**Background**

A maker of small lithium cells fits a plastic electronics head to each filled can by hand. It needs a floor-standing AA/AAA battery assembly machine that joins can and head, tests the cell and sorts it. We expect to build 12 machines a year.

**Goals**

- Assemble 1,200 cells an hour while running.
- Take cans laid side by side, mouths one way, and detect any reversed can. Take heads loose in bulk.
- Close the can's mouth into the head's neck by at least 0.3 mm all round.
- Measure every cell's voltage and keep rejects apart.
- Hold at least 150 good cells and 40 rejects between emptyings. No cell may short another.
- Start with AA. AAA must follow on the same machine by exchanging parts.

**Constraints**

- AA can: 14 mm diameter, 38 mm long, 0.35 mm wall, 14 g.
- AA head: 14 mm diameter, 11 mm high, with a 5 × 1.3 mm button on top. Its spigot is 13.2 mm in diameter and 6 mm long, with a 12.5 mm neck 1.9 mm high under the shoulder.
- Finished cell: to IEC R6, up to 30 g.
- Floor space with guards closed: 2.0 × 1.6 m, including everything that sticks out. Height: 2.5 m.
- Mass: 800 kg at most. Staff roll machines into place by hand, and they must then stand firm.
- Staff load cans and heads while standing on the floor, no higher than 1.5 m.
- Supply: 220 V single phase, 2 kW; compressed air at 0.5 MPa.
- Opening any guard door stops the machine. Stop buttons are needed at both ends and at the operator's panel. Raised tooling must not fall after a stop or loss of air.

---

**What the brief comes down to**

1,200 cells an hour leaves 3.0 s a cell. Almost every load is a few grams. The exception is the crimp, which I estimate at 900 N. The design therefore turns on timing, on keeping that force away from the transfer, and on handling loose parts.

**Design decisions**

1. **An eight-station dial.** One nest served in sequence would need about 1.6 s to load, 1.1 s for the head, 1.0 s to press, 0.3 s to test and 2.4 s to unload: 6.4 s. A straight line of eight nests at the same 130 mm pitch takes about a metre of table and still needs a return path. The dial does the jobs in parallel. Its order is load, spare, head, head check, spare, press, test, unload.

2. **Nests on a 170 mm radius.** The press is 190 mm wide over its side plates. The next nest lies 120 mm off its centre line, so the test head can hang from the press's side. At a 130 mm radius that nest would be 92 mm off, partly under the side plate.

3. **A cam indexer drives the dial.** At 90 rpm its 270° of drive index 45° in 0.5 s, and the cam locks the dial in dwell. Dial and nests have about 0.15 kg·m². With a modified-sine motion they need 0.15 × 5.5 × 0.785 / 0.5² = 2.6 N·m. A 4 N·m clutch on the cam shaft passes 14 N·m at mid-index and 24 N·m in the mean. The indexer bears 20 N·m rated and 35 N·m peak; the motor gives 17 N·m at the clutch. Near both ends of the index, where the dial runs below 24 / 35 = 0.69 of its mean speed, a jam would load the indexer beyond that peak. A second clutch, between indexer and dial and set below 35 N·m, must be added before release.

4. **Sliding nests.** In a fixed nest, 1.4 kN at 170 mm would tilt the indexer with 238 N·m. Instead each hardened O1 sleeve slides in a bush on a spring. The punch pushes it down 3 mm until its foot stands on an anvil in the press frame.

5. **A four-jaw collet punch.** A solid ring cannot crimp here: it would have to pass a 14 mm head and then close the can below 14 mm. The open jaws have a 14.2 mm lip. A 20° cone in the nest closes their tips 0.625 mm over the last 1.7 mm of stroke (0.625 / tan 20°). The lip moves less, because the jaws pivot above it. An acetal insert keeps the steel punch off the button.

6. **A 63 mm air cylinder in a C-frame.** It gives 0.5 × π/4 × (63² − 20²) = 1,400 N against 900 N. Two 20 mm S235 sides, 125 mm deep behind the throat, see under 3 MPa. They are sized for stiffness and tapped edges. Two 20 mm posts with ball bushes guide the ram.

7. **Air handlers.** Each move has two fixed ends, so guided cylinders do what servo axes would, with less to set up.

| Axis | Needs | Has |
|---|---|---|
| Traverses | about 20 N (2.4 kg to 0.4 m/s in 0.05 s) | 245 N |
| Lifts, upward | about 21 N (1.3 kg to 0.3 m/s in 0.05 s) | 85 N |
| Wrist | under 0.1 N·m | 1.1 N·m |
| Grippers | 0.3 N cell weight | 34 N |
| Test head | 6 N, two probes | 113 N |

   A 40 mm aluminium post sways about 0.4 mm under the full 245 N, so shock absorbers stop both ends of each traverse.

8. **Cans by grooved roller.** Hopper and chute are 38.5 mm wide; 0.5 mm of end play stops a can skewing. Six grooves release one can per 60° step. If the whole heap, about 5.4 kg, lay on the roller at friction 0.3, it would take 0.8 N·m; the stepper gives 1 N·m. A pusher and turner stand the can up, and a camera checks its mouth.

9. **Heads by vibratory bowl.** The nylon bowl is printed with its ledge, wiper and rail in one piece. A fabricated bowl would need its sorting ledge tuned each time. Heads then pass down small steps to track and separator.

10. **Cells leave side by side.** A bin would let buttons touch cans. The unloader lays each cell on a belt, and a bar rolls it into an acetal lane 54 mm wide. A 690 mm lane holds 690 / 14 = 49 cells. There are four lanes for good cells and one for rejects.

11. **A heavy table on a welded cabinet.** The 1,600 × 1,100 × 20 mm steel plate weighs 276 kg. It gives M10 screws two diameters of thread. The cabinet is 40 × 40 × 4 mm tube.

12. **A bolted guard.** 40 mm slotted profile carries nine acrylic doors, each with a coded switch. Pilot check valves hold up the ram, lifts and test head. The wrist has one in each port, since its weight may pull either way, and each gripper one in the port that closes it.

**Making 12 a year**

No part justifies a mould or press tool.

- Frame and guard bars: sawn, and drilled where needed.
- Covers, skins and sheet brackets: laser-cut; folded where needed.
- Station parts: mostly 6061 aluminium, milled or sawn; the press frame is milled S235.
- Punch, sleeves, plugs and anvils: O1 steel, hardened and ground.
- Bowl and spout: nylon powder printing.
- Hopper walls: routed phenolic sheet. Trays: routed acetal.
- Dowel holes for press base, feet and posts: reamed through both pieces together before coating, so hole spacing cannot disagree.

Indexer, cylinders, grippers, motors, feeder drives, valves, bearings and controls are bought.

**Cables and hoses**

Most controls sit on a backplate in the cabinet, behind a screwed cover. Two valve terminals hang under the table. Lines rise through bushes beside their stations, and loops follow the moving carriages.

**Assembly and service**

1. Weld and coat the cabinet; fit feet, castors and controls.
2. Dress the table with valves, motor and indexer. The indexer turns on one dowel until its machined base edge meets a second, then is screwed down.
3. Bolt on the table; fit the head station's anvil, then the dial over it.
4. Slide in the press frame, dowel it, then screw it; add the ram, then the crown with its cylinder.
5. Add feeders, handlers, belt and trays, each numbered foot at its own place.
6. Erect the guard, pipe, wire and test the stops.

Trays draw out through the rear doors.

**Check against the brief**

- 1,200 an hour: to be tested. The unloader's moves add up to 2.4 s, leaving 0.6 s for valve delays and cushioning.
- Reversed cans, loose heads: provided for; sorting to be tested.
- Crimp of 0.3 mm all round: missed at the four slits between the jaws, which leave narrow ribs. Before release, either a second strike of the same press, its punch turned 45° in between, must close these, or the buyer must accept them; two strokes take 2 × 1.0 = 2.0 s of the dial's 3.0 − 0.5 = 2.5 s of rest. What turns the punch and locks it again in the 0.5 s left is still to be worked out. Under the jaws it is to be tested; I estimate 0.36 mm once the punch has bedded in. Section a cell from the first batch.
- Voltage test: to be tested, since one probe reaches the can only through the nest's sleeve and plug. Separate rejects: met.
- Storage: met, 196 good cells and 49 rejects in insulating lanes.
- AA: met; to IEC R6 the cell may be 50.5 mm long and 14.5 mm across, and is 38 + 11 + 1.3 = 50.3 mm and 14 mm. AAA: not yet met; the exchange units have their own screws, but their AAA versions are still to be designed.
- Space: met, about 1,790 × 1,400 × 2,210 mm over hoses, panel and lamp.
- Mass: met at an estimated 655 kg; weigh the first machine.
- Rolling: met, on four castors for 400 kg each. On an uneven floor two diagonal ones may carry it all, at 655 / 2 = 328 kg each; castors for 220 kg would do only on a level floor, where each of the four takes about 164 kg.
- Standing firm: met, on four levelling feet.
- Filling height: met, 1,305 mm at the higher hopper.
- Electricity: met, about 3.2 A × 220 V = 0.7 kVA. Air: met at 0.5 MPa.
- Stops: met in the circuit, with nine door switches and three buttons; test before delivery.
- Held tooling: to be tested on the ram, lifts, test head, wrist and grippers, the last two with a cell held. Without their check valves the wrist could swing and a cell could drop. After a loss of air, the air shut in holds the wrist at its ends with 1.1 N·m against under 0.1 N·m. At a stop the one-coil valves also spring back before the air has left: pipe them so that this raises the tooling and closes the grippers. The wrist may still swing to one end then; test this too. A cell needs 0.3 / (2 × 0.2) = 0.75 N of grip at friction 0.2, and has 34 N. Before service, prop up all raised tooling, the ram too, and only then bleed the check valves by hand.

Trade-offs I accept: changing trays opens a guard and stops the machine, about every ten minutes at full rate. A spare foot must be reamed in place. The clutch's throw must be confirmed when setting its trip switch, and the indexer's machined edge when ordering. The conveyor belt's grip, the panel lid's fit and a thin edge in the bowl need checking on the first machine. The model still lacks the second strike with a turned punch, the clutch under the dial and the AAA parts.

design.py (build123d, millimetres) builds the pieces and their assembly, and ends with product, the parts list, where each made piece names the folder of its shop programs. Part 1 of 7:

FILE: design.py
"""AA/AAA battery assembly machine: an eight-station dial with can and head feeders, press, test head and belt, in a guarded cabinet."""

from collections import defaultdict
from functools import cache
from math import atan2, cos, degrees, hypot, pi, radians, sin, sqrt, tan

from build123d import *


def on(side, level, points):
    """Places on the face that looks toward side ("+z", "-y", ...) at that level; a point gives the other two coordinates."""
    k = "xyz".index(side[1])
    normal = [(1 if side[0] == "+" else -1) * (i == k) for i in range(3)]
    return [Location(Plane(origin=(*p[:k], level, *p[k:]), z_dir=normal)) for p in points]


def grid(first, second):
    return [(a, b) for a in first for b in second]


def both(half, middle=0):
    return (middle - half, middle + half)


def polar(radius, angle):
    return (radius * cos(radians(angle)), radius * sin(radians(angle)))


def ring(radius, count, start=0):
    return [polar(radius, start + 360 * k / count) for k in range(count)]


def plan(frame, points):
    """Where points of a station's plan lie in the plan round it."""
    return [tuple((frame * Pos(x, y)).position)[:2] for x, y in points]


# ---- Metric screws, by thread diameter
PITCH = {3: 0.5, 4: 0.7, 5: 0.8, 6: 1, 8: 1.25, 10: 1.5, 12: 1.75, 16: 2}
TAP_DRILL = {3: 2.5, 4: 3.3, 5: 4.2, 6: 5, 8: 6.8, 10: 8.5, 12: 10.2, 16: 14}
CLEAR = {3: 3.4, 4: 4.5, 5: 5.5, 6: 6.6, 8: 9, 10: 11}
SINK_D = {3: 6.5, 4: 8, 5: 10, 6: 11, 8: 15, 10: 18}
SINK = {m: m + 0.5 for m in SINK_D}
CAP_HEAD = {3: (5.5, 2.5), 4: (7, 3), 5: (8.5, 4), 6: (10, 5), 8: (13, 6), 10: (16, 8)}  # ISO 4762: head, key
BUTTON_HEAD = {4: (7.6, 2.2, 2.5), 5: (9.5, 2.75, 3), 6: (10.5, 3.3, 4), 8: (14, 4.4, 5)}  # ISO 7380: head, height, key
NUT = {6: (10, 5.2), 16: (24, 14.8)}  # ISO 4032: flats, height
DOWEL_D, DOWELS, DOWEL_SEAT = 6, {"Dowel": 24, "Long dowel": 32}, 5.98  # ISO 2338, and the hole that grips it
LEAD_IN = 0.5  # the chamfer on seats and shaft ends
INSERTS = {4: 6, 5: 7}  # lengths of the heat-set inserts

# ---- Cabinet and table
WIDTH, DEPTH = 1600, 1100
CLEARANCE = 105
TABLE, TABLE_T = 730, 20
FRAME_TOP = TABLE - TABLE_T
TUBE, TUBE_R = 40, 5
TUBE_WALL = 4
CORNER_X, CORNER_Y = (WIDTH - TUBE) / 2, (DEPTH - TUBE) / 2
SPAN_X, SPAN_Y = WIDTH - 2 * TUBE, DEPTH - 2 * TUBE
OPENING = FRAME_TOP - CLEARANCE - 2 * TUBE
CABINET_Z = (FRAME_TOP + CLEARANCE) / 2
PAD_T, TABLE_PAD = 16, 60
LEG_L = FRAME_TOP - CLEARANCE - PAD_T
TABLE_SCREWS = grid((*both((SPAN_X - TABLE_PAD) / 2), -(TUBE + TABLE_PAD) / 2), both((SPAN_Y - TABLE_PAD) / 2))
CASTOR_PAD, CASTOR_X = (165, 110, 10), 655
CASTOR_PAD_X, CASTOR_Y = (SPAN_X - CASTOR_PAD[0]) / 2, (SPAN_Y - CASTOR_PAD[1]) / 2
CASTOR_HOLES = grid(both(40), both(30))
CASTOR_H, CASTOR_PLATE_T, WHEEL_D, WHEEL_TRAIL = 100, 4, 75, 30
FOOT_D, FOOT_PAD_T, FOOT_H = 88, 4, 160
SKIN_T = 1.5
BAY = (SPAN_X - TUBE) / 2  # between the middle tubes and a side
FLOOR = CLEARANCE + TUBE - TUBE_R
SKIN_X = WIDTH / 2 - TUBE_R
DOOR_GAP, DOOR_DEPTH, PIVOT = 4, 18, 9
DOOR_W, DOOR_H = (SPAN_X - 3 * DOOR_GAP) / 2, OPENING - 2 * DOOR_GAP
DOOR_X = -(DOOR_W + DOOR_GAP) / 2
PIVOT_X = DOOR_X - DOOR_W / 2 + PIVOT
DOOR_SWING = 118
PULL, PULL_X = (54, 108), -61
PULL_RIM, PULL_DEPTH = 6, 14
CATCH_X, CATCH_HOLES = -45, grid(both(16), [28])
# Openings in the side skins, as (y, height above the skin's middle)
FAN_AT, FAN_SIZE, FAN_HOLES = (220, 60), 120, grid(both(52.5), both(52.5))
STOP_AT, ISOLATOR_AT = (-380, 180), (-120, 180)
AIR_UNIT_AT, AIR_UNIT_HOLES = (200, 40), grid(both(70), [0])
GLANDS_AT = {1: [(-120, -190), (440, 180)], -1: [(-80, 40), (60, 180)]}  # mains and operator panel; air and the dump valves' lead
VENTS = grid((-100, 20), range(-200, -60, 20))
BUTTON_HOLE = 22.4  # for 22 mm panel devices
PANEL_Y, PANEL_BAR = -230, (65, 6)
PANEL_BAR_HOLES, FRAME_EARTH = (-320, 0, 320), (-260, 0)
# What each station asks of the table: tapped holes by thread, dowel holes and windows
TABLE_TAPS, TABLE_DOWELS, TABLE_WINDOWS = defaultdict(list), [], []
BUSH_HOLE = 32  # for the cable bushes
CABLE_BUSHES = {"hopper": (-300, 55), "loader": (-230, 50), "load": (-130, 200), "head": (520, 330), "press": (620, -40), "unload": (-105, -215), "belt": (400, -440), "feeders": (620, 200), "guard": (730, 400), "rear": (170, 485)}

# ---- The work: an AA cell to IEC R6. The bare can is 14 +-0.05; the standard's 14.5 includes the label that goes on later
# The machine is tooled for one size at a time. For AAA these are exchanged, each as a unit on its own screws: the can hopper with roller and chute, cradle, plunger,
#   pocket, the bowl, track, separator, the fingers, the dial with its nests, punch, insert, probe block and trays
CAN_D, CAN_L, CAN_WALL, HEAD_H = 14, 38, 0.35, 11
CAN_MOUTH = CAN_D - 2 * CAN_WALL
HEAD_SPIGOT, HEAD_LEAD = (CAN_MOUTH - 0.1, 6), 0.6  # it slides into the mouth and keeps the head upright
HEAD_CAP, HEAD_BUTTON = (13, 2), (5, 1.3)
CRIMP, CRIMP_L, CRIMP_FLANK = 0.4, 1.9, 0.7  # the press closes the can's mouth so far into the spigot's neck
CELL_L = CAN_L + HEAD_H + HEAD_BUTTON[1]

# ---- Bought air units
AIR = 0.5  # MPa
PORT_D = {"small": 5, "large": 13.16}  # M5 and G1/4
ELBOW = {"small": 1, "large": 1.9}
# Slide table: its base on y = 0, the table toward -y, moving out toward -z
SLIDE_W, SLIDE_T, SLIDE_END, SLIDE_OVER, SLIDE_BORE = 50, 32, 10, 52, 12
SLIDE_BASE_HOLES, SLIDE_TABLE_HOLES, SLIDE_END_HOLES = grid([0], (15, 55)), grid(both(17), (12, 42)), grid(both(17), [-22])
SLIDE_RODS = grid(both(12), [-10])
# Guided rodless cylinder: its base on y = 0, the slider toward -y, travel along x from 0
RODLESS_H, RODLESS_T, RODLESS_SLIDER, RODLESS_END, RODLESS_BORE = 88, 50, 70, 20, 25
RODLESS_SLIDER_HOLES, RODLESS_FOOT_Z = grid(both(20), both(26)), both(34)
# Rotary table: its base on z = 0
ROTARY, ROTARY_TABLE_D, ROTARY_H = (92, 50, 34), 45, 47
ROTARY_SIDE_HOLES, ROTARY_TABLE_HOLES, ROTARY_PORTS = grid(both(30), [17]), grid(both(13), both(13)), grid(both(14), [9])
# Gripper: its jaws hang under z = 0 and open along x
GRIPPER, JAW_X, JAW_W = (32, 24, 45), 16, 12
JAW_OPEN, JAW_SPARE = 2.2, 0.8  # the stroke outward from the work, and what is left to squeeze it
GRIPPER_HOLES, GRIPPER_PORTS, JAW_HOLES = grid(both(11), [0]), grid([0], (16, 30)), grid([0], (-7, -14))
# Gear motors: square, gearhead, motor, hole pitch, thread, shaft diameter and length
GEAR_MOTORS = {"Dial": (104, 72, 190, 85, 8, 15, 42), "Belt": (80, 43, 85, 66.5, 5, 10, 32)}
# Timing pulleys: teeth, pitch, outside, flange, between flanges, hub diameter and length, bore, set screw; belts: width, thickness, centres
PULLEYS = {"Dial": (30, 5, 46.6, 54, 17, 35, 10, 15, 5), "Belt": (16, 5, 24.3, 28, 10.5, 20, 8, 10, 4)}
TIMING_BELTS = {"Dial": (15, 1.8, 150), "Belt": (9, 1.8, 77.5)}
BELT_TAKE_UP = 8  # the travel of each motor in its slots
FIBRE_THREAD, FIBRE_L = 4.5, 14
FLAT = 0.8  # depth of the flats that set screws bear on
BEARINGS = {"6000": (10, 26, 8, 15.1), "6800": (10, 19, 5, 12.9)}  # bore, outside, width, inner ring

# ---- Slotted profile for the guard and the conveyor
PROFILE, SLOT, SLOT_LIP, SLOT_DEEP, SLOT_WIDE, END_THREAD = 40, 8.2, 4.5, 12.2, 20, 20

# ---- Station feet and posts
FOOT, POST = (100, 70, 15), 40
FOOT_SCREWS, FOOT_DOWELS, POST_SCREWS = grid(both(38), both(22)), grid(both(38), [0]), grid(both(10), [0])
POST_DOWELS, STAND_DOWELS = grid([0], both(13)), grid(both(23), [0])  # they set a square post or a flat stand true to its foot


def foot_on_table(at):
    TABLE_TAPS[8] += plan(at, FOOT_SCREWS)
    TABLE_DOWELS.extend(plan(at, FOOT_DOWELS))


# ---- Backplate: x points right, y up and z to the front
BACKPLATE_SIZE, BACKPLATE_T = (700, 540), 4
BACKPLATE = Pos((BAY + TUBE) / 2, PANEL_Y - BACKPLATE_T, (FLOOR + FRAME_TOP - TUBE_R) / 2) * Rot(90, 0, 0)
BACKPLATE_SCREWS = grid(PANEL_BAR_HOLES, both((FRAME_TOP - TUBE_R - FLOOR - PANEL_BAR[0]) / 2))
DIN_W, DIN_H, DIN_T = 35, 7.5, 1  # EN 60715 top hat rail
DIN_RAILS = {"Upper": ((0, 102), 600), "Lower": ((-125, -102), 350)}
DUCT, DUCT_WALL, DUCT_SLOT, DUCT_PITCH, DUCTS_Y = (600, 40, 60), 1.5, 12, 25, (205, 0, -205)
DIN_SCREWS = {rail: grid(both(length / 2 - 12, x), [y]) + [(x, y)] for rail, ((x, y), length) in DIN_RAILS.items()}
DUCT_SCREWS, EARTH_SCREW = grid((-262, 12, 262), DUCTS_Y), (330, -150)
# Each unit: its rail, its middle, and its width, height and depth
DIN_UNITS = {
    "Breaker": ("Upper", 275, (36, 82, 70)), "Branch breakers": ("Upper", 225, (54, 82, 70)), "First contactor": ("Upper", 162.5, (45, 78, 86)), "Second contactor": ("Upper", 112.5, (45, 78, 86)),
    "Power supply": ("Upper", 50, (63, 124, 114)), "Inverter": ("Upper", -25, (70, 128, 120)), "Belt controller": ("Upper", -87.5, (45, 90, 80)),
    "Stepper driver": ("Upper", -150, (62, 116, 76)), "Vision computer": ("Upper", -237.5, (88, 126, 110)),
    "Controller": ("Lower", -212.5, (150, 90, 83)), "Safety relay": ("Lower", -100, (67, 100, 114)), "Terminals": ("Lower", -12.5, (98, 56, 52)),
}
BOARD, BOARD_T, BOARD_STANDOFF, BOARD_HOLES = (110, 72), 1.6, 12, grid(both(50), both(31))
BOARDS_AT = ((125, -102), (250, -102))
COVER, COVER_STANDOFF, COVER_SCREWS, COVER_NOTCH = (690, 470, 131), 130, grid(both(312), both(102)), (36, 50)
COVER_VENTS = grid(range(-250, 251, 100), (-200, -185, -170, -155, 155, 170, 185, 200))
ESTOP_RING_T, PANEL_STEM, TAG_T, TOOTHED_WASHER = 1, 16, 0.8, (4.3, 8, 0.5)
PLUG_R, PLUG_AT = 27, (860, 250)

# ---- Valve manifolds under the table
VALVES, VALVE_PITCH, MANIFOLD = 8, 19, (190, 58, 24)
MANIFOLDS = [Pos(x, y, FRAME_TOP) * Rot(180, 0, 0) for x, y in ((-250, 260), (400, 300))]
MANIFOLD_SCREWS = grid(both(88), both(20))
VALVE_X = [VALVE_PITCH * (k - (VALVES - 1) / 2) for k in range(VALVES)]
VALVE_PORT_Z = MANIFOLD[2] + 27 + 12
for at in MANIFOLDS:
    TABLE_TAPS[5] += plan(at, MANIFOLD_SCREWS)
TABLE_EARTH = (100, -120)
TABLE_TAPS[4].append(TABLE_EARTH)
JET_VALVE, JET_VALVE_SCREWS = Pos(560, 130, FRAME_TOP) * Rot(180, 0, 0), grid(both(16), [0])
TABLE_TAPS[4] += plan(JET_VALVE, JET_VALVE_SCREWS)

# ---- Dial; from here on, heights are above the table
DIAL_AT, DIAL_D, DIAL_T, DIAL_TOP = (305, 0), 400, 15, 145
DIAL = Pos(*DIAL_AT, TABLE)
NESTS, NEST_R = 8, 170
LOAD_ANGLE, HEAD_ANGLE, SENSOR_ANGLE, PRESS_ANGLE, TEST_ANGLE, UNLOAD_ANGLE = 180, 90, 45, -45, -90, -135
INDEXER_H, CAM_Y, CAM_Z, CAM_SHAFT, CAM_ENDS = DIAL_TOP - DIAL_T, 80, 57, 15, (-126, 110)
INDEXER_BASE_T, INDEXER_SCREWS, INDEXER_DOWELS = 15, grid(both(80), (-45, 122)), grid(both(80), [0])
INDEXER_BASE_Y = (-65, 133)
# The indexer turns on one dowel until the machined front edge of its base meets the other, and is screwed down there
INDEXER_PINS = [INDEXER_DOWELS[0], (INDEXER_DOWELS[1][0], INDEXER_BASE_Y[0] - DOWEL_D / 2)]
DIAL_SLOT_ANGLE, DIAL_SLOT_PLAY = 30, 2  # the spigot centres the dial; a dowel in a radial slot clocks it
DIAL_SPIGOT, DIAL_SCREWS, DIAL_DOWEL = 40, ring(45, 6), [polar(45, DIAL_SLOT_ANGLE)]
DIAL_PULLEY_X, DIAL_BRACKET_X, FLAG_X = -96, -90, 92
DIAL_BRACKET, DIAL_BRACKET_SCREWS = (132, 60, 120, 5), grid(both(40), [42])
DIAL_MOTOR_DROP = TIMING_BELTS["Dial"][2] - CAM_Z - TABLE_T
DIAL_MOTOR_BRACKET = DIAL * Location(Plane((DIAL_BRACKET_X, CAM_Y, -TABLE_T), x_dir=(0, 1, 0), z_dir=(0, 0, -1)))
BELT_GUARD, BELT_GUARD_T, BELT_GUARD_TAB, BELT_GUARD_SCREWS = (138, 120, 42), 2, 22, grid(both(40), [-12])
BELT_GUARD_AT = DIAL * Location(Plane((DIAL_BRACKET_X - BELT_GUARD[2] - 1, CAM_Y, -TABLE_T), x_dir=(0, 0, -1), z_dir=(1, 0, 0)))
FLAG_R, FLAG_HUB, FLAG_T = 28, 18, 12
SENSOR_BRACKET, SENSOR_BRACKET_SCREWS = (42, 40, 6), grid(both(10), [30])
DWELL_SENSOR = DIAL * Pos(FLAG_X + FLAG_T / 2, CAM_Y + FLAG_R + 27)
LIMITER_X, LIMITER_D, LIMITER_RING, LIMITER_TORQUE = -81, 50, (2 * FLAG_R, 6), 4  # the overload clutch on the cam's shaft slips at so many N m
TRIP_SENSOR = DWELL_SENSOR * Pos(LIMITER_X - LIMITER_RING[1] - FLAG_X - FLAG_T / 2, 0)  # on the edge of the clutch's ring, which draws away when it trips
NEST_SENSOR, CAN_SENSOR = (DIAL * Rot(0, 0, angle - 90) * Pos(0, DIAL_D / 2 + 10) for angle in (SENSOR_ANGLE, LOAD_ANGLE))
# A nest; z = 0 is the dial's top
NEST_BUSH_BORE, NEST_BUSH_SEAT, NEST_BUSH_FLANGE = 25, 28, (35, 1.5)  # ISO 3547
SLEEVE_D, SLEEVE_HEAD, SLEEVE_BOTTOM, SLEEVE_SHOULDER, SLEEVE_TOP = NEST_BUSH_BORE - 0.04, 34, -23, 16, 24
SLEEVE_FOOT_D, SLEEVE_FOOT = 15, -29
NEST_BORE, NEST_LEDGE, NEST_SINK = CAN_D + 0.2, -17, 3
NEST_MOUTH, NEST_CONE, NEST_CONE_DEPTH = 24, 20, 5  # the cone that closes the punch's jaws
CAN_RIM = SLEEVE_TOP + 12  # the can stands proud for the punch, the sensor and the unloader's fingers
CAN_SEAT = CAN_RIM - CAN_L
CAN_SENSOR_Z, NEST_SENSOR_Z = DIAL_TOP + (SLEEVE_TOP + CAN_RIM) / 2, DIAL_TOP + CAN_RIM + HEAD_H - HEAD_CAP[1] / 2
CLIP_GROOVE, CLIP_T, CLIP_SLOT = 23.9, 1.2, 1.3  # DIN 471 for 25 mm
PLUG_D, PLUG_SHANK, PLUG_BOTTOM, PLUG_AIR = NEST_BORE - 0.06, 10, SLEEVE_FOOT + 1, 3
SPRING_D, SPRING_WIRE, SPRING_L, SPRING_FREE, SPRING_COILS = 30, 1.8, SLEEVE_SHOULDER - NEST_BUSH_FLANGE[1], 19, 2
GRIP_Z = DIAL_TOP + CAN_RIM + 3  # the tips of the loading fingers at their lowest
FINGER_T = 8
TABLE_TAPS[10] += plan(DIAL, INDEXER_SCREWS)
TABLE_DOWELS += plan(DIAL, INDEXER_PINS)
TABLE_TAPS[8] += plan(DIAL_MOTOR_BRACKET, DIAL_BRACKET_SCREWS)
TABLE_TAPS[5] += [p for at in (DWELL_SENSOR, TRIP_SENSOR, NEST_SENSOR, CAN_SENSOR) for p in plan(at, SENSOR_BRACKET_SCREWS)]
TABLE_TAPS[5] += [(BELT_GUARD_AT.position.X + z, CAM_Y + y) for y, z in BELT_GUARD_SCREWS]
TABLE_WINDOWS.append(((DIAL_AT[0] + DIAL_PULLEY_X - 19.5, CAM_Y), (24, 60)))


def nest_at(angle):
    return plan(DIAL, [polar(NEST_R, angle)])[0]


# ---- Press: x points away from the dial, the punch is at the origin
PRESS = Pos(*nest_at(PRESS_ANGLE), TABLE) * Rot(0, 0, PRESS_ANGLE)
PRESS_T, PRESS_GAP, PRESS_H = 20, 150, 430
PRESS_BACK, PRESS_THROAT, PRESS_NOSE, PRESS_NOSE_Z, PRESS_BEVEL = 155, 30, -37, 300, (55, 50)
PRESS_SIDE_Y = (PRESS_GAP + PRESS_T) / 2
PRESS_BASE_X, PRESS_BASE_W = (-35, 165), 250
PRESS_BASE_SCREWS, PRESS_DOWELS = grid((20, 140), both(111)), grid([80], both(111))
PRESS_SIDE_SCREWS, CROWN_SCREWS, CROWN_X = (55, 130), (-18, 72), (-42, 92)
TIE_X, TIE_T, TIE_Z, TIE_H = 132, 16, 220, 100
TIE_SCREWS = grid([TIE_X], both(30, TIE_Z))
GUIDE_D, GUIDES, GUIDE_SEAT = 20, grid([58], both(42)), 5
GUIDE_L = PRESS_H - PRESS_T + 2 * GUIDE_SEAT
BUSH_D, BUSH_L, BUSH_FLANGE, BUSH_FLANGE_T, BUSH_HOLES = 32, 80, 54, 8, ring(21.5, 4, 45)
PRESS_BORE, PRESS_STROKE, PRESS_POSE = 63, 50, 30
CYLINDER_STROKE, PRESS_SPARE = 60, 1  # the stop nut is set to let the ram go this far past its stop on the nest
CYLINDER_W, CYLINDER_L, CYLINDER_HOLES, CYLINDER_PORTS = 75.5, 118, grid(both(28.25), both(28.25)), grid([0], (14, 104))
ROD_D, ROD_SHOULDER, ROD_STUD = 20, 8, 28
ANVIL_TOP, ANVIL = DIAL_TOP + SLEEVE_FOOT - NEST_SINK, (42, 60, 12)
ANVIL_RAMP, ANVIL_SCREWS, RISER_SCREWS = (12, 4), grid(both(13), [0]), grid([0], both(18))
# The punch is a collet of four jaws. The nest's cone closes them on the can's mouth, and the holder stops on the nest's top
PUNCH_D, PUNCH_BORE, PUNCH_L, PUNCH_SHANK, PUNCH_SHANK_L, PUNCH_SLOT, PUNCH_JAW_L = 24, 20, 85, 25, 17, 3, 65
PUNCH_OUT, PUNCH_LIP, PUNCH_LAND = 4, CAN_D + 0.2, 0.5  # its tip stands so far out of the holder; the open lip's bore and height
PUNCH_JAW_BORE, PUNCH_FLEX_Z = 16, 48  # the jaws are stiff up to this height, and bend above it
PUNCH_LEVER = 1.25  # the tip closes so many times as far as the lip
PUNCH_CLOSE = PUNCH_LEVER * ((PUNCH_LIP - CAN_D) / 2 + CRIMP)
PUNCH_WEDGE = PUNCH_CLOSE / tan(radians(NEST_CONE))  # the stroke that closes the jaws, once the nest stands on the anvil
PUNCH_SHUT = SLEEVE_TOP - PUNCH_OUT  # the tip's height in the nest at the end of the stroke
PUNCH_TIP = DIAL_TOP + PUNCH_SHUT - NEST_SINK + PRESS_STROKE - PRESS_POSE
INSERT_Z = CAN_RIM + HEAD_H + 0.1 - PUNCH_SHUT  # above the tip; it stops just short of a seated head
PIN_D, PIN_L, PIN_Z = 3, 24, PUNCH_L - PUNCH_SHANK_L / 2  # the spring pin through punch and insert
HOLDER_D, HOLDER_L, HOLDER_FLANGE, HOLDER_FLANGE_T, HOLDER_SPIGOT, HOLDER_SCREWS = 38, 114, 64, 10, (20, 3), ring(25, 3)
RAM_Z, RAM_T, RAM_X, RAM_W = PUNCH_TIP + PUNCH_OUT + HOLDER_L, 25, (-37, 90), 144
JOINT_L = PRESS_H + PRESS_T - ROD_SHOULDER - PRESS_POSE - RAM_Z - RAM_T
TABLE_TAPS[10] += plan(PRESS, PRESS_BASE_SCREWS)
TABLE_DOWELS += plan(PRESS, PRESS_DOWELS)

# ---- Test head, on the press's near side
TEST_X, TEST_Y = plan(Pos(-NEST_R, 0), [polar(NEST_R, TEST_ANGLE - PRESS_ANGLE)])[0]
TEST_STROKE, TEST_Z, TEST_PLATE_T = 30, 274, 10
TEST_PLATE_SCREWS = grid((55, 83), (210, 245))
TEST_SLIDE_Y = -PRESS_GAP / 2 - PRESS_T - TEST_PLATE_T
PROBE_BLOCK_T, PROBE_D, PROBE_THREAD, PROBE_PUSH = 18, 3, 10, 2
# Each probe: its place, the height that it touches, and its length at work; it is drawn pushed in so far in every pose
PROBES = {"Button": ((0, TEST_Y - TEST_SLIDE_Y), DIAL_TOP + CAN_SEAT + CELL_L, 31), "Sleeve": ((-14.2, TEST_Y - TEST_SLIDE_Y), DIAL_TOP + SLEEVE_TOP, 55)}

# ---- Loader: a can rolls into the cradle, is pushed into the pocket and stood up
LOAD_STROKE, HEAD_STROKE, UNLOAD_STROKE = 200, 100, 150
LOADER = Pos(*nest_at(LOAD_ANGLE), TABLE) * Pos(-LOAD_STROKE, 0, GRIP_Z + FINGER_T - CAN_L / 2)  # on the turner's axis
LOADER_PLATE_Z, LOADER_PLATE_T, LOADER_POST_AT = -ROTARY[1] / 2, 12, (-35, -125)
LOADER_POST_L = LOADER.position.Z + LOADER_PLATE_Z - LOADER_PLATE_T - TABLE - FOOT[2]
LOADER_FOOT = Pos(*plan(LOADER, [LOADER_POST_AT])[0], TABLE) * Rot(0, 0, 90)
LOADER_POST_SCREWS = plan(Pos(LOADER_POST_AT) * Rot(0, 0, 90), POST_SCREWS)
CHUTE_Y, CHANNEL = -73, CAN_D + 0.2
CRADLE_X, CRADLE_Y, CRADLE_TOP, CRADLE_SCREWS = (-21, 15), (-112, -22), 7, grid([-3], (-98, -36))
PUSHER_BORE, PUSHER_STROKE, PUSHER_L, PUSHER_PORTS = 16, 75, 130, grid([0], (-10, -120))
PLUNGER_H, PLUNGER_SIDE, PLUNGER_L, PLUNGER_THREAD, PLUNGER_TIP = CAN_D - 0.2, 5.5, 80, 14, -CAN_L / 2 - PUSHER_STROKE
PUSHER_Y, PUSHER_BRACKET_T, PUSHER_BRACKET_W = -205, 16, 36
PUSHER_BRACKET_SCREWS = grid(both(11), [PUSHER_Y + PUSHER_BRACKET_T / 2])
TURNER_FACE, POCKET_Y, POCKET_H, POCKET_FLANGE_T = -36, (-10, 22), 18, 8
TURNER = LOADER * Location(Plane((TURNER_FACE - ROTARY_H, 0, 0), x_dir=(0, -1, 0), z_dir=(1, 0, 0)))
TURNER_SCREWS = [(TURNER_FACE - ROTARY_H + z, x) for x, z in ROTARY_SIDE_HOLES]
foot_on_table(LOADER_FOOT)

# ---- Can hopper: its origin is the roller's centre, x points right, y up and z to the front
HOPPER = Pos(-400, CHUTE_Y, 975) * Rot(90, 0, 0)
HOPPER_GAP, HOPPER_T = CAN_L + 0.5, 10  # too little end play for a can to skew and wedge
HOPPER_FACE = HOPPER_GAP / 2 + HOPPER_T
CHEEK_X, CHEEK_Y = 80, (-60, 55)
HOPPER_OUTLINE = [(-339, 247), (194, 247), (207, 135), (110, 31, 6), (110, -36), (CHEEK_X + 0.5, -36), (CHEEK_X + 0.5, CHEEK_Y[1] + 0.5, 4.5), (-CHEEK_X - 0.5, CHEEK_Y[1] + 0.5, 4.5), (-CHEEK_X - 0.5, -48), (-298, -48)]
HEAD_HOPPER_GAP = 5 * CAN_D
# Each kind of bar: its length, its screws' distance from the ends, its width
BARS, BAR_T = {"Long": (180, 45, HOPPER_GAP), "Short": (120, 20, HOPPER_GAP), "Long head": (180, 45, HEAD_HOPPER_GAP), "Short head": (120, 35, HEAD_HOPPER_GAP)}, 12
# Each bar: its kind, the middle of its lower end, its slope
HOPPER_BARS = [("Long", (-113, 66.5), 164), ("Short", (-294, 124), 103), ("Long", (117, 74), 67)]
ROLLER_D, ROLLER_GROOVES, ROLLER_GROOVE, ROLLER_SHAFT, SHOE_R = 100, 6, CAN_D + 0.4, 10, 51
ROLLER_RAMP = 5  # on each groove's trailing wall: it lifts out a can that comes too late
SHOE_X, SHOE_TOP, SHOE_ARC, SHOE_CHEEK_SCREWS, SHOE_PLATE_SCREWS = 110, 72, (15, 32), [(58, 21), (66, 31)], grid([102], (25, 55))
# The throat is five cans wide and its floor is the turning roller; a brush sweeps back every can that isn't in a groove
BRUSH_AT, BRUSH_BACK, BRISTLES, BRUSH_SCREWS, BRUSH_SHOE_TOP = (32, 59), (8, 13), (4, 15, 3), grid([6.5], both(11)), (119, 96)
HOPPER_POSTS_X, HOPPER_POST, HOPPER_POST_TOP, HOPPER_POST_SCREWS = (-261, 84), (25, 20), 212, (135, 190)
HOPPER_FOOT, HOPPER_FOOT_SCREWS, HOPPER_POST_FEET = (60, 160, 12), grid([0], both(68)), grid(both(6.5), both(HOPPER_FACE + HOPPER_POST[1] / 2))
HOPPER_POST_L = HOPPER.position.Z + HOPPER_POST_TOP - TABLE - HOPPER_FOOT[2]
HOPPER_FEET = [Pos(HOPPER.position.X + x, CHUTE_Y, TABLE) for x in HOPPER_POSTS_X]
CHUTE = Pos(45, -31) * Rot(0, 0, -10)
CHUTE_L, CHUTE_T, CHUTE_WALL, CHUTE_WALL_FROM, CHUTE_SCREWS, CHUTE_SENSOR = 270, 12, (5, 14), 73, grid((10, 22), [-6]), (200, 7)
STEPPER, STEPPER_L, STEPPER_FLANGE_T, STEPPER_HOLES, STANDOFF = 57, 56, 5, grid(both(23.57), both(23.57)), 40  # NEMA 23
SHAFT_D, SHAFT_ENDS, COUPLING_L, NOSE = ROLLER_SHAFT - 0.01, (-45, 50), 31.5, 1.5
DISC_D, DISC_Z, DISC_T, DISC_HUB, DISC_HOLE = 70, 8, 2, 20, 3.4
FORK_SCREWS = grid(both(9.5), [-48])
for at in HOPPER_FEET:
    TABLE_TAPS[8] += plan(at, HOPPER_FOOT_SCREWS)


def bar_place(start, slope):
    return Pos(start) * Rot(0, 0, slope)


def bar_screws(bars):
    return [p for kind, *place in bars for p in plan(bar_place(*place), grid((BARS[kind][1], BARS[kind][0] - BARS[kind][1]), [0]))]


def either_hand(points):
    return points + [(-x, y) for x, y in points]


# ---- Head feed: hopper, bowl, track and separator
# Each hand-over is a step down: bowl, track, separator; the handler then lets the head go just over its seat
SEPARATOR_FLOOR = DIAL_TOP + CAN_RIM - HEAD_SPIGOT[1] + 0.3
TRACK_Y, TRACK_FLOOR, TRACK_GROOVE = nest_at(HEAD_ANGLE)[1] + HEAD_STROKE + 20, SEPARATOR_FLOOR + 0.5, CAN_D + 0.4
BOWL_R, BOWL_WALL, BOWL_Z, BOWL_FLOOR, BOWL_OUTLET = 103, 4, 125, 8, 72
BOWL_TRACK_R, BOWL_LEDGE = BOWL_R - TRACK_GROOVE / 2, TRACK_FLOOR + 0.8 - BOWL_Z
BOWL = Pos(60, TRACK_Y + BOWL_TRACK_R, TABLE)
BOWL_HUB, BOWL_CLAMP, BOWL_SCREWS, BOWL_DRIVE_SCREWS = 14, (80, 5), ring(30, 3), ring(102, 3, 30)
# The heads climb one turn, and are sorted along a level ledge:
#   a wiper takes off those that ride on others, and the ledge narrows to one file;
#   a fibre just over the ledge sees the bright cap of a head that is upside down, and only then a jet blows it off;
#   where the ledge is narrower than a head's radius, standing heads lean on a rail, and lying ones pass under the rail and fall back
LEDGE_T, LEDGE_WIDTHS = 3, ((170, 16), (185, 10), (208, 10), (218, 5.5), (248, 5.5), (270, 16))  # by angle
WIPER_ARC, WIPER_Z, WIPER_H = (170, 190), 22, 6
LEAN_RAIL_FROM, LEAN_RAIL_FLARE, LEAN_RAIL_GAP, LEAN_RAIL_Z = 212, (12, 6), CAN_D + 0.2, CAN_D + 0.6
SORTER, SORTER_FACE, SORTER_W = Rot(0, 0, 194), BOWL_R + 10, 14
SORTER_PORTS = {4: (BOWL_LEDGE + 2, 3), 5: (BOWL_LEDGE + 12, 2)}  # by thread: height, and the opening in the wall
TRACK = Pos(BOWL.position.X + BOWL_OUTLET + 1, TRACK_Y, TABLE + TRACK_FLOOR)
SEPARATOR_FACE = -7.5  # from the pocket's centre
TRACK_L = DIAL_AT[0] + SEPARATOR_FACE - 0.5 - TRACK.position.X
TRACK_WALL, TRACK_T, TRACK_FLANGE, TRACK_FLARE = (5, 12), 14, (44, 6), (12, 1.5)
TRACK_FEEDER_X, TRACK_SENSOR = 92, (140, 7)
TRACK_SCREWS, TRACK_FEEDER_SCREWS = grid(both(35), both(17)), grid(both(55), both(22))
TRACK_FEEDER = Pos(TRACK.position.X + TRACK_FEEDER_X, TRACK_Y, TABLE)
SEPARATOR_STROKE, SEPARATOR_Z, SEPARATOR_UPRIGHT, SEPARATOR_LEDGE, SEPARATOR_Y = 20, 147, (14, 24), 12, (-12, 55)
SEPARATOR_TOP = HEAD_SPIGOT[1] - 0.5  # clear under the head's shoulder
SEPARATOR_STAND = (60, 20, 160)
SEPARATOR_SLIDE = Location(Plane((DIAL_AT[0] + SEPARATOR_UPRIGHT[1] + SLIDE_T, TRACK_Y + 5, TABLE + SEPARATOR_Z), x_dir=(0, 0, 1), z_dir=(0, 1, 0)))
SEPARATOR_FOOT = Pos(SEPARATOR_SLIDE.position.X + SEPARATOR_STAND[1] / 2, TRACK_Y + 40, TABLE) * Rot(0, 0, 90)
SEPARATOR_SCREWS = [(z + 5, SEPARATOR_Z + x - SEPARATOR_FLOOR) for x, z in SLIDE_TABLE_HOLES]
HEAD_ANVIL_FOOT, HEAD_ANVIL_TOP = Pos(*nest_at(HEAD_ANGLE), TABLE), DIAL_TOP + SLEEVE_FOOT - 0.3  # it backs the nest, should a head have to be pushed in
HEAD_ANVIL_POST_L = HEAD_ANVIL_TOP - ANVIL[2] - FOOT[2]
HEAD_HOPPER, HEAD_HOPPER_SIZE, HEAD_HOPPER_T = Pos(90, 400, 1090) * Rot(90, 0, 0), (375, 215), 12
HEAD_HOPPER_FACE = HEAD_HOPPER_GAP / 2 + HEAD_HOPPER_T
# The last bar leaves a gate over a floor so flat that the heap stands still until the vibrator runs
HEAD_HOPPER_BARS = [("Long head", (4, 9), 5), ("Short head", (186.5, 26), 30), ("Short head", (293.5, 89), 60), ("Short head", (165, 95), 90)]
SIGHT_SLOT = ((150, 105), 200, 9, 27)  # middle, length, width, slope
VIBRATOR_AT, VIBRATOR_SCREWS = (75, 130), grid(both(22), [0])
BUFFER, BUFFER_PLATE, BUFFER_STUD, BUFFERS_AT = (20, 20), 2, 18, [(130, 190), (230, 20), (355, 20), (355, 130)]
HEAD_HOPPER_POST_X, CARRIER_T = 405, 12
HEAD_HOPPER_FOOT = Pos(HEAD_HOPPER.position.X + HEAD_HOPPER_POST_X, HEAD_HOPPER.position.Y + HEAD_HOPPER_FACE + BUFFER[1] - POST / 2, TABLE) * Rot(0, 0, 180)
# The spout lets the heads down into the bowl from baffle to baffle; a fibre at its foot calls for more when it sees the bowl's bare floor
SPOUT_X, SPOUT_Y, SPOUT_WALL, SPOUT_EAR, SPOUT_SCREWS = (-83, 7), (-185, 45), 3, 40, grid((12, 30), [33])
BAFFLE, BAFFLE_SLOPE, BAFFLES_Y, LEVEL_LUG = 55, 30, (-6, -66, -126), (16, 8)
FEED_PLATE, FEED_PLATE_AT, FEED_POST_L = (125, 84, 10), Pos(692, 110, 1016) * Rot(90, 0, 0), 300
FEED_POST_SCREWS, FEED_CONTROLLER_SCREWS = grid([8], both(18)), grid(both(46, 8), [-6])
FEED_FOOT = Pos(FEED_PLATE_AT.position.X + 8, FEED_PLATE_AT.position.Y + POST / 2, TABLE)
TABLE_TAPS[8] += plan(BOWL, BOWL_DRIVE_SCREWS)
TABLE_TAPS[5] += plan(TRACK_FEEDER, TRACK_FEEDER_SCREWS)
for at in (SEPARATOR_FOOT, HEAD_ANVIL_FOOT, HEAD_HOPPER_FOOT, FEED_FOOT):
    foot_on_table(at)

# ---- Handlers: x is the traverse, y points from the gripper to the post
LIFT_Y, LIFT_Z, TRAVERSE_Z = 46, 325, 435
ADAPTER, ADAPTER_T, BEAM_H, BEAM_T = (60, 150), 10, 90, 12
BEAM_Y = LIFT_Y + ADAPTER_T + RODLESS_T
HANDLER_POST_Y, HANDLER_POST_L, POST_OUT = BEAM_Y + BEAM_T + POST / 2, TRAVERSE_Z + BEAM_H / 2 - FOOT[2], 35
BEAM_SCREWS, HUB_SCREWS = grid(both(10), both(18)), grid([0], both(22, 199))
BRACKET_Y, HANGER_T = (-14, 34), 10
GRIPPER_BRACKET_T, FINGER_W, FINGER_BACK = 8, 12, 6
GRIPPER_Z = LIFT_Z - SLIDE_END - GRIPPER_BRACKET_T - GRIPPER[2]
GRIPPER_SETTING = 3  # the slots that set a gripper across the traverse; the shock absorbers set it along
# The unloader takes the cell by its can. Its jaws open along the wrist's axis, so they let go sideways when the cell lies just over the belt
UNLOAD_LIFT, UNLOAD_GRIP_Z, LAY_Z = 60, DIAL_TOP + SLEEVE_TOP + 1 + FINGER_T / 2, 104
WRIST_AHEAD, WRIST_OUT, WRIST_ARM_T, SIDE_REACH, SIDE_LIP = 50, 40, (10, 8), 40, 5.3
WRIST_AT = (36, LIFT_Y - SLIDE_T - HANGER_T - ROTARY[1] / 2, LAY_Z + WRIST_AHEAD + UNLOAD_LIFT)
WRIST_ABOVE = UNLOAD_GRIP_Z + UNLOAD_LIFT - WRIST_AT[2]
UNLOAD_REACH = (WRIST_AT[0] + ROTARY_H + WRIST_OUT, WRIST_AT[1] - WRIST_AHEAD)
# Each: its frame at the start of the traverse, stroke, lift, the post's place along the traverse, the pose
HANDLERS = {
    "Load": (Pos(*nest_at(LOAD_ANGLE), TABLE) * Pos(-LOAD_STROKE, 0), LOAD_STROKE, 40, -POST_OUT, 0),
    "Head": (Pos(*nest_at(HEAD_ANGLE), TABLE) * Rot(0, 0, -90) * Pos(-HEAD_STROKE, 0), HEAD_STROKE, 40, -POST_OUT, 0),
    "Unload": (Pos(*nest_at(UNLOAD_ANGLE), TABLE) * Rot(0, 0, 90) * Pos(-UNLOAD_STROKE - UNLOAD_REACH[0], -UNLOAD_REACH[1]), UNLOAD_STROKE, UNLOAD_LIFT, UNLOAD_STROKE + POST_OUT, UNLOAD_STROKE),
}
HANDLER_FEET = {kind: frame * Pos(post, HANDLER_POST_Y) for kind, (frame, _, _, post, _) in HANDLERS.items()}
for at in HANDLER_FEET.values():
    foot_on_table(at)
CAMERA_ROD, CAMERA_ROD_STUD, CAMERA_ARM, CAMERA_ARM_Z, CAMERA = (12, 186), 14, 20, 610, (29, 42)
CAMERA_SCREWS = grid(both(8, -HANDLER_POST_Y), [0])
HUB = (155, 30, 64)

# ---- Conveyor: its origin is on the drive roller's axis; the cells travel to the left
CONVEYOR = Pos(258, -270, 805)
BELT_CENTRES, BELT_W, BELT_T, BELT_ROLLER_D, CROWN = 890, 38, 1.5, 40, 0.3
BELT_TOP = BELT_ROLLER_D / 2 + BELT_T
RAIL_T, RAIL_END, RAIL_TAIL, RAIL_HEIGHTS = 10, 26, 36, (-18, 28)
RAIL_FACE = PROFILE / 2 + RAIL_T
RAIL_SCREWS = grid([-65 - 192.5 * k for k in range(5)], [0])
AXLE_D, AXLE_COLLAR, AXLE_SLOT = 10, 12.5, (-12, 6)  # the idler goes back 12 to stretch the belt, and forward 6 for a short one
BED_X = (AXLE_SLOT[1] + 25 - BELT_CENTRES, -25)
BED_L = BED_X[1] - BED_X[0]
STANDS_X, STAND, STAND_SCREWS, STAND_FOOT_SCREWS = (-780, -28), (82, 50, 50, 5), grid(both(14), [-8]), grid(both(14), [32])
STANDS = [Pos(CONVEYOR.position.X + x, CONVEYOR.position.Y + RAIL_FACE, TABLE) for x in STANDS_X]
BELT_MOTOR_AT, BELT_BRACKET_Y, BELT_PULLEY_Y = polar(TIMING_BELTS["Belt"][2], 27), -60, -54
BELT_BRACKET, BELT_BRACKET_SCREWS = (155, 55, 90, 4), grid(both(28), [38])
BELT_MOTOR_Z = CONVEYOR.position.Z + BELT_MOTOR_AT[1] - TABLE
BELT_MOTOR_BRACKET = CONVEYOR * Pos(BELT_MOTOR_AT[0], BELT_BRACKET_Y, TABLE - CONVEYOR.position.Z) * Rot(0, 0, 180)
for at in STANDS:
    TABLE_TAPS[8] += plan(at, STAND_FOOT_SCREWS)
TABLE_TAPS[8] += plan(BELT_MOTOR_BRACKET, BELT_BRACKET_SCREWS)

# ---- Outlet: the belt stops a cell before its lane, counted from a fibre in the rear rail, and the sweep bar rolls it off sideways.
# The cells lie side by side in insulating lanes, all one way round, so no button can meet a can. The trays are drawn out through the rear doors
LANE, LANE_WALL, LANE_L, LANE_NOSE, TRAY_T, TRAY_FLOOR, TRAY_GRIP, TRAY_SLOPE = CELL_L + 3.7, 3, 690, 15, 15, 6, 50, 1.5
TRAYS = {"Cell": (4, -627), "Reject": (1, -395)}  # lanes, left edge
TRAY_W = {kind: lanes * (LANE + LANE_WALL) + LANE_WALL for kind, (lanes, _) in TRAYS.items()}
TRAYS_X = (TRAYS["Cell"][1], TRAYS["Reject"][1] + TRAY_W["Reject"])
TRAY_SEAT, TRAY_PIN_Y, HAND_SLOT = BELT_TOP - TRAY_FLOOR - 1, LANE_L + 12, (100, 26)  # the noses lie in the rear rail, a step below the belt
TRAY_BED = Pos(0, CONVEYOR.position.Y + RAIL_FACE, CONVEYOR.position.Z + TRAY_SEAT) * Rot(-TRAY_SLOPE, 0, 0) * Pos(0, -RAIL_T)
TRAY_PINS = {"Cell": grid(both(90), [TRAY_PIN_Y]), "Reject": [(0, TRAY_PIN_Y)]}
TRAY_PLACES = {kind: TRAY_BED * Pos(left + TRAY_W[kind] / 2, 0) for kind, (_, left) in TRAYS.items()}
REST_T, REST_TOP, REST_FOOT, REST_SCREWS, TRAY_SENSOR_Y = 5, 55, 45, grid(both(110), [-30]), LANE_L - 6
REST_KNEE = (TRAY_BED * Pos(sum(TRAYS_X) / 2, TRAY_PIN_Y + 10 - REST_TOP, -REST_T / 2)).position
REST = Pos(REST_KNEE.X, REST_KNEE.Y, TABLE)
BELT_SENSOR, BELT_SENSOR_LUG = (-280 - CONVEYOR.position.X, BELT_TOP + CAN_D / 2), (20, 8)
SWEEP_STROKE, SWEEP_T, SWEEP_ROOT, SWEEP_HEIGHTS = 40, 8, (-37, -7), (14, 32)
SWEEP_FACE = CONVEYOR.position.Y - PROFILE / 2 - 0.5  # at rest the bar lies in the front rail and guides the cells
SWEEPER_SLIDE = Location(Plane((-313, SWEEP_FACE + SWEEP_STROKE + SLIDE_END, TABLE + SEPARATOR_Z), x_dir=(0, 0, 1), z_dir=(0, 1, 0)))
SWEEPER_FOOT = Pos(SWEEPER_SLIDE.position.X + SEPARATOR_STAND[1] / 2, SWEEPER_SLIDE.position.Y + 35, TABLE) * Rot(0, 0, 90)
TABLE_TAPS[6] += plan(REST, REST_SCREWS)
foot_on_table(SWEEPER_FOOT)

# ---- Guard: 40 x 40 profile with 8 mm slots
ROOF = 1840
GUARD_H = ROOF - TABLE
BAY_H = GUARD_H - 2 * PROFILE
GUARD_Z = (ROOF + TABLE) / 2
SILL_Z, RAIL_Z = TABLE + PROFILE / 2, ROOF - PROFILE / 2
MID_POST_X, ROOF_BEAM_X = 50, 430
LONG_SILL_SCREWS, SIDE_SILL_SCREWS = both(500), both(300)
TABLE_TAPS[8] += grid(LONG_SILL_SCREWS, both(CORNER_Y)) + grid(both(CORNER_X), SIDE_SILL_SCREWS)
KEY_HOLE = 7  # for the key of the screws that lie in the slots
PANE_T = 5
ROOF_PANE = (WIDTH - 10, DEPTH - 10)
ROOF_SCREWS = grid((*both(700), *both(230)), both(CORNER_Y))
BEACON_AT = (-320, -CORNER_Y)
ROOF_CABLE_AT, ROOF_CABLE_HOLE = (735, 485), 16
BRACKET, BRACKET_T, BRACKET_HOLE = 40, 5, 24
LEFT_BAY = MID_POST_X - PROFILE / 2 + SPAN_X / 2
RIGHT_BAY = SPAN_X - PROFILE - LEFT_BAY
GUARD_GAP = 2

GUARD_DOORS = {"Narrow": (LEFT_BAY - 3 * GUARD_GAP) / 2, "Side": (SPAN_Y - 3 * GUARD_GAP) / 2, "Wide": RIGHT_BAY - 2 * GUARD_GAP}
GUARD_DOOR_H = BAY_H - 2 * GUARD_GAP
STILE, STILE_D = 30, 20
GROOVE, GROOVE_W, STILE_WALL, PORT_X, PORT_THREAD, STILE_WEB = 8, 8, 3, 1.5, 18, 3
PANE_IN = 5  # a door pane lies so deep in its gasket, and has the rest of the groove to grow into
HINGE_Z, HINGE_H, HINGE_T, HINGE_LEAVES, HINGE_SWING = 395, 43, 5, (33, 28), 100
HINGE_SCREW_X, HINGE_LUG = -5, 4
HINGE_WEB, HINGE_THREAD = 8, 13
GUARD_PULL, GUARD_PULL_IN = (44, 100), 80
SWITCH_Z, SWITCH_GAP = GUARD_DOOR_H / 2 - 45, 1.5
DOOR_STOP, DOOR_STOP_IN = (20, 9, 45), 22  # width, thickness, reach; its place beside the switch
STRIP_W, STRIP_T = 10, 0.8
STRIP_BREAK = HINGE_H + 1
STRIPS = {"Long": SPAN_X, "Side": SPAN_Y, "Post": 2 * HINGE_Z - STRIP_BREAK, "Post end": (GUARD_H - STRIP_BREAK) / 2 - HINGE_Z, "Mid post end": (BAY_H - STRIP_BREAK) / 2 - HINGE_Z}
GASKET_IN, GASKET_SQUEEZE, FIXED_PANE_IN = 6, 0.45, 4.5
TOWER_AT, TOWER_LEAN = (-800, 1692), 5
TOWER_BRACKET_X, TOWER_BRACKET_Z, TOWER_BRACKET_T = (-812, -771), (1672, 1836), 15
TOWER_SCREWS, TOWER_CABLE = grid([-CORNER_X], (1725, 1815)), (-5, 53)
TOWER_D, TOWER_POLE, TOWER_LAMPS, LENS_H, LENS_STEP, KNUCKLE = 50, 227, 335, 56, 61, 30

# ---- Monitor and operator panel
MONITOR, MONITOR_AT, MONITOR_BULGE, VESA = (530, 280, 25), (-18, 1495), (200, 140, 15), grid(both(37.5), both(37.5))  # VESA 75
MONITOR_PLATE_T, MONITOR_PLATE_SCREWS = 5, grid([MID_POST_X - MONITOR_AT[0]], both(85))
PANEL_BOX, PANEL_T, PANEL_LID_DEPTH, PANEL_TURN, PANEL_OUT = (194, 214, 84), 3, 22, 102, 151
PANEL_LID = tuple(v + 2 * PANEL_T + 0.4 for v in PANEL_BOX[:2])
PANEL_FACE, PANEL_LID_SCREWS = PANEL_BOX[2] + 2 * PANEL_T, grid(both(70), [PANEL_BOX[2] - 9])
ARM, ARM_T, ARM_W, ARM_FOOT, ARM_L = Pos(838, DEPTH / 2, 1345), 5, 120, 76, 220
ARM_SCREWS, PANEL_SCREWS = grid([CORNER_X - ARM.position.X], both(35)), grid(both(50), both(40))
PANEL_ON_ARM = Pos(0, ARM_T / 2) * Rot(0, 0, PANEL_TURN) * Location(Plane((PANEL_OUT, ARM_T / 2, 0), x_dir=(-1, 0, 0), z_dir=(0, 1, 0)))
SCREEN, SCREEN_CUT, SCREEN_AT, SCREEN_STUDS = (148, 104), (119, 93), (0, 42), grid(both(67), both(38))
PANEL_BUTTONS, PANEL_GLAND = {"Stop": (-55, -63), "Start": (12, -63), "Reset": (62, -63)}, (30, 35)


# ==== Features that many pieces share
LOW, HIGH = (Align.CENTER, Align.CENTER, Align.MIN), (Align.CENTER, Align.CENTER, Align.MAX)
CUT = Mode.SUBTRACT


def box(x, y, z, mode=Mode.ADD):
    """A block; each size is a pair of limits, or a length that is centred on 0."""
    spans = [v if isinstance(v, tuple) else both(v / 2) for v in (x, y, z)]
    with Locations(tuple((a + b) / 2 for a, b in spans)):
        Box(*(abs(b - a) for a, b in spans), mode=mode)


def bosses(spots, d, height):
    with Locations(*spots):
        Cylinder(d / 2, height, align=LOW)


def hexagons(spots, flats, height):
    for spot in spots:
        extrude(spot * hexagon(flats), height)


def holes(spots, d, depth):
    with Locations(*spots):
        Cylinder(d / 2, depth, align=HIGH, mode=CUT)


def seats(spots, d, depth, lead=LEAD_IN):
    """Fitted bores, each with a lead-in."""
    holes(spots, d, depth)
    lead_ins(spots, d, lead)


def lead_ins(spots, d, lead=LEAD_IN):
    with Locations(*spots):
        Cone(d / 2 - lead, d / 2 + lead, 2 * lead, align=HIGH, mode=CUT)


def clear_holes(spots, m, depth):
    holes(spots, CLEAR[m], depth)


def sunk_holes(spots, m, depth):
    """Counterbored for ISO 4762 screws."""
    holes(spots, CLEAR[m], depth)
    holes(spots, SINK_D[m], SINK[m])


def tapped_holes(spots, m, depth):
    """Blind, drilled three pitches deeper than the thread."""
    holes(spots, m, depth)
    holes(spots, TAP_DRILL[m], depth + 3 * PITCH[m])


def slots(plane, points, d, travel, depth, turn=0):
    """For screws that are set along x, or along y when turned by 90."""
    with BuildSketch(mode=Mode.PRIVATE) as sketch:
        with Locations(*points):
            SlotCenterToCenter(travel, d, rotation=turn)
    extrude(plane * sketch.sketch, -depth, mode=CUT)


def hexagon(flats):
    with BuildSketch(mode=Mode.PRIVATE) as sketch:
        RegularPolygon(flats / 2, 6, major_radius=False)
    return sketch.sketch


def outline(points):
    """A polygon; a point with a third number has a corner of that radius."""
    with BuildSketch(mode=Mode.PRIVATE) as sketch:
        corners = [p[:2] for p in points]
        turn = sum(a[0] * b[1] - a[1] * b[0] for a, b in zip(corners, corners[1:] + corners[:1]))
        Polygon(*(corners if turn > 0 else corners[::-1]), align=None)
        for x, y, r in (p for p in points if len(p) == 3):
            fillet(sketch.vertices().sort_by_distance((x, y, 0))[0], r)
    return sketch.sketch


def turned(profile, mode=Mode.ADD):
    """A body of revolution about z through points (radius, z)."""
    revolve(Plane.XZ * outline(profile), Axis.Z, mode=mode)


def rod_outside(d, first, last):
    return [(d / 2 - LEAD_IN, first), (d / 2, first + LEAD_IN), (d / 2, last - LEAD_IN), (d / 2 - LEAD_IN, last)]


def chamfered_rod(d, first, last):
    turned([(0, first), *rod_outside(d, first, last), (0, last)])


def bent_strip(points, t):
    """The section of a sheet of thickness t along a middle line, bent to an inside radius of t."""
    with BuildSketch(mode=Mode.PRIVATE) as sketch:
        with BuildLine():
            FilletPolyline(*points, radius=1.5 * t)
        trace(line_width=t)
    return sketch.sketch


def tray(length, width, depth, t):
    """A sheet on z = 0 with its four edges folded up; the corners stay open."""
    for plane, across, along in ((Plane.XZ, length, width), (Plane.YZ, width, length)):
        edge = (across - t) / 2
        extrude(plane * bent_strip([(-edge, depth), (-edge, t / 2), (edge, t / 2), (edge, depth)], t), along / 2 - 2 * t, both=True)


def angle_bracket(upright, foot, width, t):
    """An upright along z and a foot along +y, with their outer faces on y = 0 and z = 0."""
    extrude(Plane.YZ * bent_strip([(t / 2, upright), (t / 2, t / 2), (foot, t / 2)], t), width / 2, both=True)


# ==== Fasteners (bought)


@cache
def make_cap_screw(d, length):
    head, key = CAP_HEAD[d]
    with BuildPart() as screw:
        turned([(0, -length), (0.39 * d, -length), (d / 2, 0.11 * d - length), (d / 2, 0), (head / 2, 0), (head / 2, 0.9 * d), (0.45 * head, d), (0, d)])
        extrude(Pos(0, 0, d) * hexagon(key), -0.55 * d, mode=CUT)
    return screw.part


@cache
def make_button_screw(d, length):
    head, high, key = BUTTON_HEAD[d]
    with BuildPart() as screw:
        with BuildSketch(Plane.XZ):
            with BuildLine():
                Polyline((0.65 * key, high), (0, high), (0, -length), (0.39 * d, -length), (d / 2, 0.11 * d - length), (d / 2, 0), (head / 2, 0), (head / 2, 0.15 * high))
                RadiusArc((0.65 * key, high), (head / 2, 0.15 * high), 0.6 * head)
            make_face()
        revolve(axis=Axis.Z)
        extrude(Pos(0, 0, high) * hexagon(key), -0.6 * high, mode=CUT)
    return screw.part


@cache
def make_set_screw(d, length):
    with BuildPart() as screw:
        turned([(0, -length), (0.39 * d, -length), (d / 2, 0.11 * d - length), (d / 2, 0), (0, 0)])
        extrude(hexagon(d / 2), -0.4 * length, mode=CUT)
    return screw.part


@cache
def make_nut(d):
    flats, high = NUT[d]
    with BuildPart() as nut:
        extrude(hexagon(flats), high)
        turned([(d / 2, 0), (flats / 2, 0), (0.6 * flats, 0.13 * high), (0.6 * flats, 0.87 * high), (flats / 2, high), (d / 2, high)], Mode.INTERSECT)
    return nut.part


@cache
def make_standoff(d, length):
    with BuildPart() as standoff:
        extrude(hexagon(1.75 * d), length)
        bosses(on("-z", 0, [(0, 0)]), d, 2 * d)
        holes(on("+z", length, [(0, 0)]), d, 2.5 * d)
    return standoff.part


@cache
def make_insert(d):
    with BuildPart() as insert:
        turned([(d / 2, 0), (d / 2 + 0.5, 0), (d / 2 + 0.5, -INSERTS[d]), (d / 2, -INSERTS[d])])
    return insert.part


@cache
def make_dowel(kind):
    with BuildPart() as dowel:
        Cylinder(DOWEL_D / 2, DOWELS[kind], align=LOW)
        chamfer(dowel.edges().filter_by(GeomType.CIRCLE), 0.6)
    return dowel.part


# ==== Cabinet
def tube_section():
    with BuildSketch(mode=Mode.PRIVATE) as sketch:
        RectangleRounded(TUBE, TUBE, TUBE_R)
        RectangleRounded(TUBE - 2 * TUBE_WALL, TUBE - 2 * TUBE_WALL, TUBE_R - TUBE_WALL, mode=CUT)
    return sketch.sketch


@cache
def make_leg():
    with BuildPart() as leg:
        extrude(tube_section(), LEG_L / 2, both=True)
    return leg.part


@cache
def make_long_tube():
    with BuildPart() as tube:
        extrude(Plane.YZ * tube_section(), SPAN_X / 2, both=True)
        holes(on("+z", TUBE / 2, grid(both(PIVOT_X), [PIVOT - TUBE / 2])), 5, TUBE_WALL)
        holes(on("+z", TUBE / 2, [(CATCH_X + x, y - TUBE / 2) for x, y in CATCH_HOLES]), 4, TUBE_WALL)
    return tube.part


@cache
def make_cross_tube():
    with BuildPart() as tube:
        extrude(Plane.XZ * tube_section(), SPAN_Y / 2, both=True)
        holes(on("+z", TUBE / 2, [(0, 0)]), 3.5, TUBE_WALL)  # a vent for welding
    return tube.part


@cache
def make_foot_pad():
    with BuildPart() as pad:
        with BuildSketch():
            RectangleRounded(TUBE, TUBE, TUBE_R)
            Circle(16 / 2, mode=CUT)
        extrude(amount=PAD_T)
    return pad.part


@cache
def make_table_pad():
    with BuildPart() as pad:
        box(TABLE_PAD, TABLE_PAD, (0, PAD_T))
        holes(on("+z", PAD_T, [(0, 0)]), 10, PAD_T)
    return pad.part


@cache
def make_castor_pad():
    length, width, t = CASTOR_PAD
    with BuildPart() as pad:
        box(length, width, (0, t))
        holes(on("+z", t, [(x + CASTOR_X - CASTOR_PAD_X, y) for x, y in CASTOR_HOLES]), 8, t)
    return pad.part


@cache
def make_floor():
    with BuildPart() as floor:
        box(BAY, SPAN_Y, (0, SKIN_T))
    return floor.part


@cache
def make_left_skin():
    with BuildPart() as skin:
        with BuildSketch():
            Rectangle(SPAN_Y, OPENING)
            with Locations(*VENTS):
                SlotOverall(100, 6, mode=CUT)
        extrude(amount=SKIN_T)
        holes(on("+z", SKIN_T, [STOP_AT]), BUTTON_HOLE, SKIN_T)
        holes(on("+z", SKIN_T, GLANDS_AT[-1]), 20.4, SKIN_T)
        clear_holes(on("+z", SKIN_T, plan(Pos(AIR_UNIT_AT), AIR_UNIT_HOLES)), 5, SKIN_T)
    return skin.part


@cache
def make_right_skin():
    with BuildPart() as skin:
        with BuildSketch():
            Rectangle(SPAN_Y, OPENING)
            for rise in range(-45, 46, 10):  # the fan's grille
                with Locations((FAN_AT[0], FAN_AT[1] + rise)):
                    SlotOverall(round(2 * sqrt(56**2 - rise**2)), 6, mode=CUT)
        extrude(amount=SKIN_T)
        holes(on("+z", SKIN_T, [STOP_AT, ISOLATOR_AT]), BUTTON_HOLE, SKIN_T)
        holes(on("+z", SKIN_T, GLANDS_AT[1]), 20.4, SKIN_T)
        clear_holes(on("+z", SKIN_T, plan(Pos(FAN_AT), FAN_HOLES)), 4, SKIN_T)
    return skin.part


@cache
def make_panel_bar():
    width, t = PANEL_BAR
    with BuildPart() as bar:
        box(BAY, width, (0, t))
        holes(on("+z", t, grid(PANEL_BAR_HOLES, [0])), 6, t)
        holes(on("+z", t, [FRAME_EARTH]), 4, t)
    return bar.part


@cache
def make_cabinet_door():
    with BuildPart() as door:
        tray(DOOR_W, DOOR_H, DOOR_DEPTH, SKIN_T)
        with BuildSketch():
            with Locations((PULL_X - DOOR_X, 0)):
                RectangleRounded(*(v - 2 * PULL_RIM + 0.4 for v in PULL), 2)
        extrude(amount=SKIN_T, mode=CUT)
        holes(on("+y", DOOR_H / 2, [(PIVOT_X - DOOR_X, PIVOT)]), 6.3, DOOR_H)
    return door.part
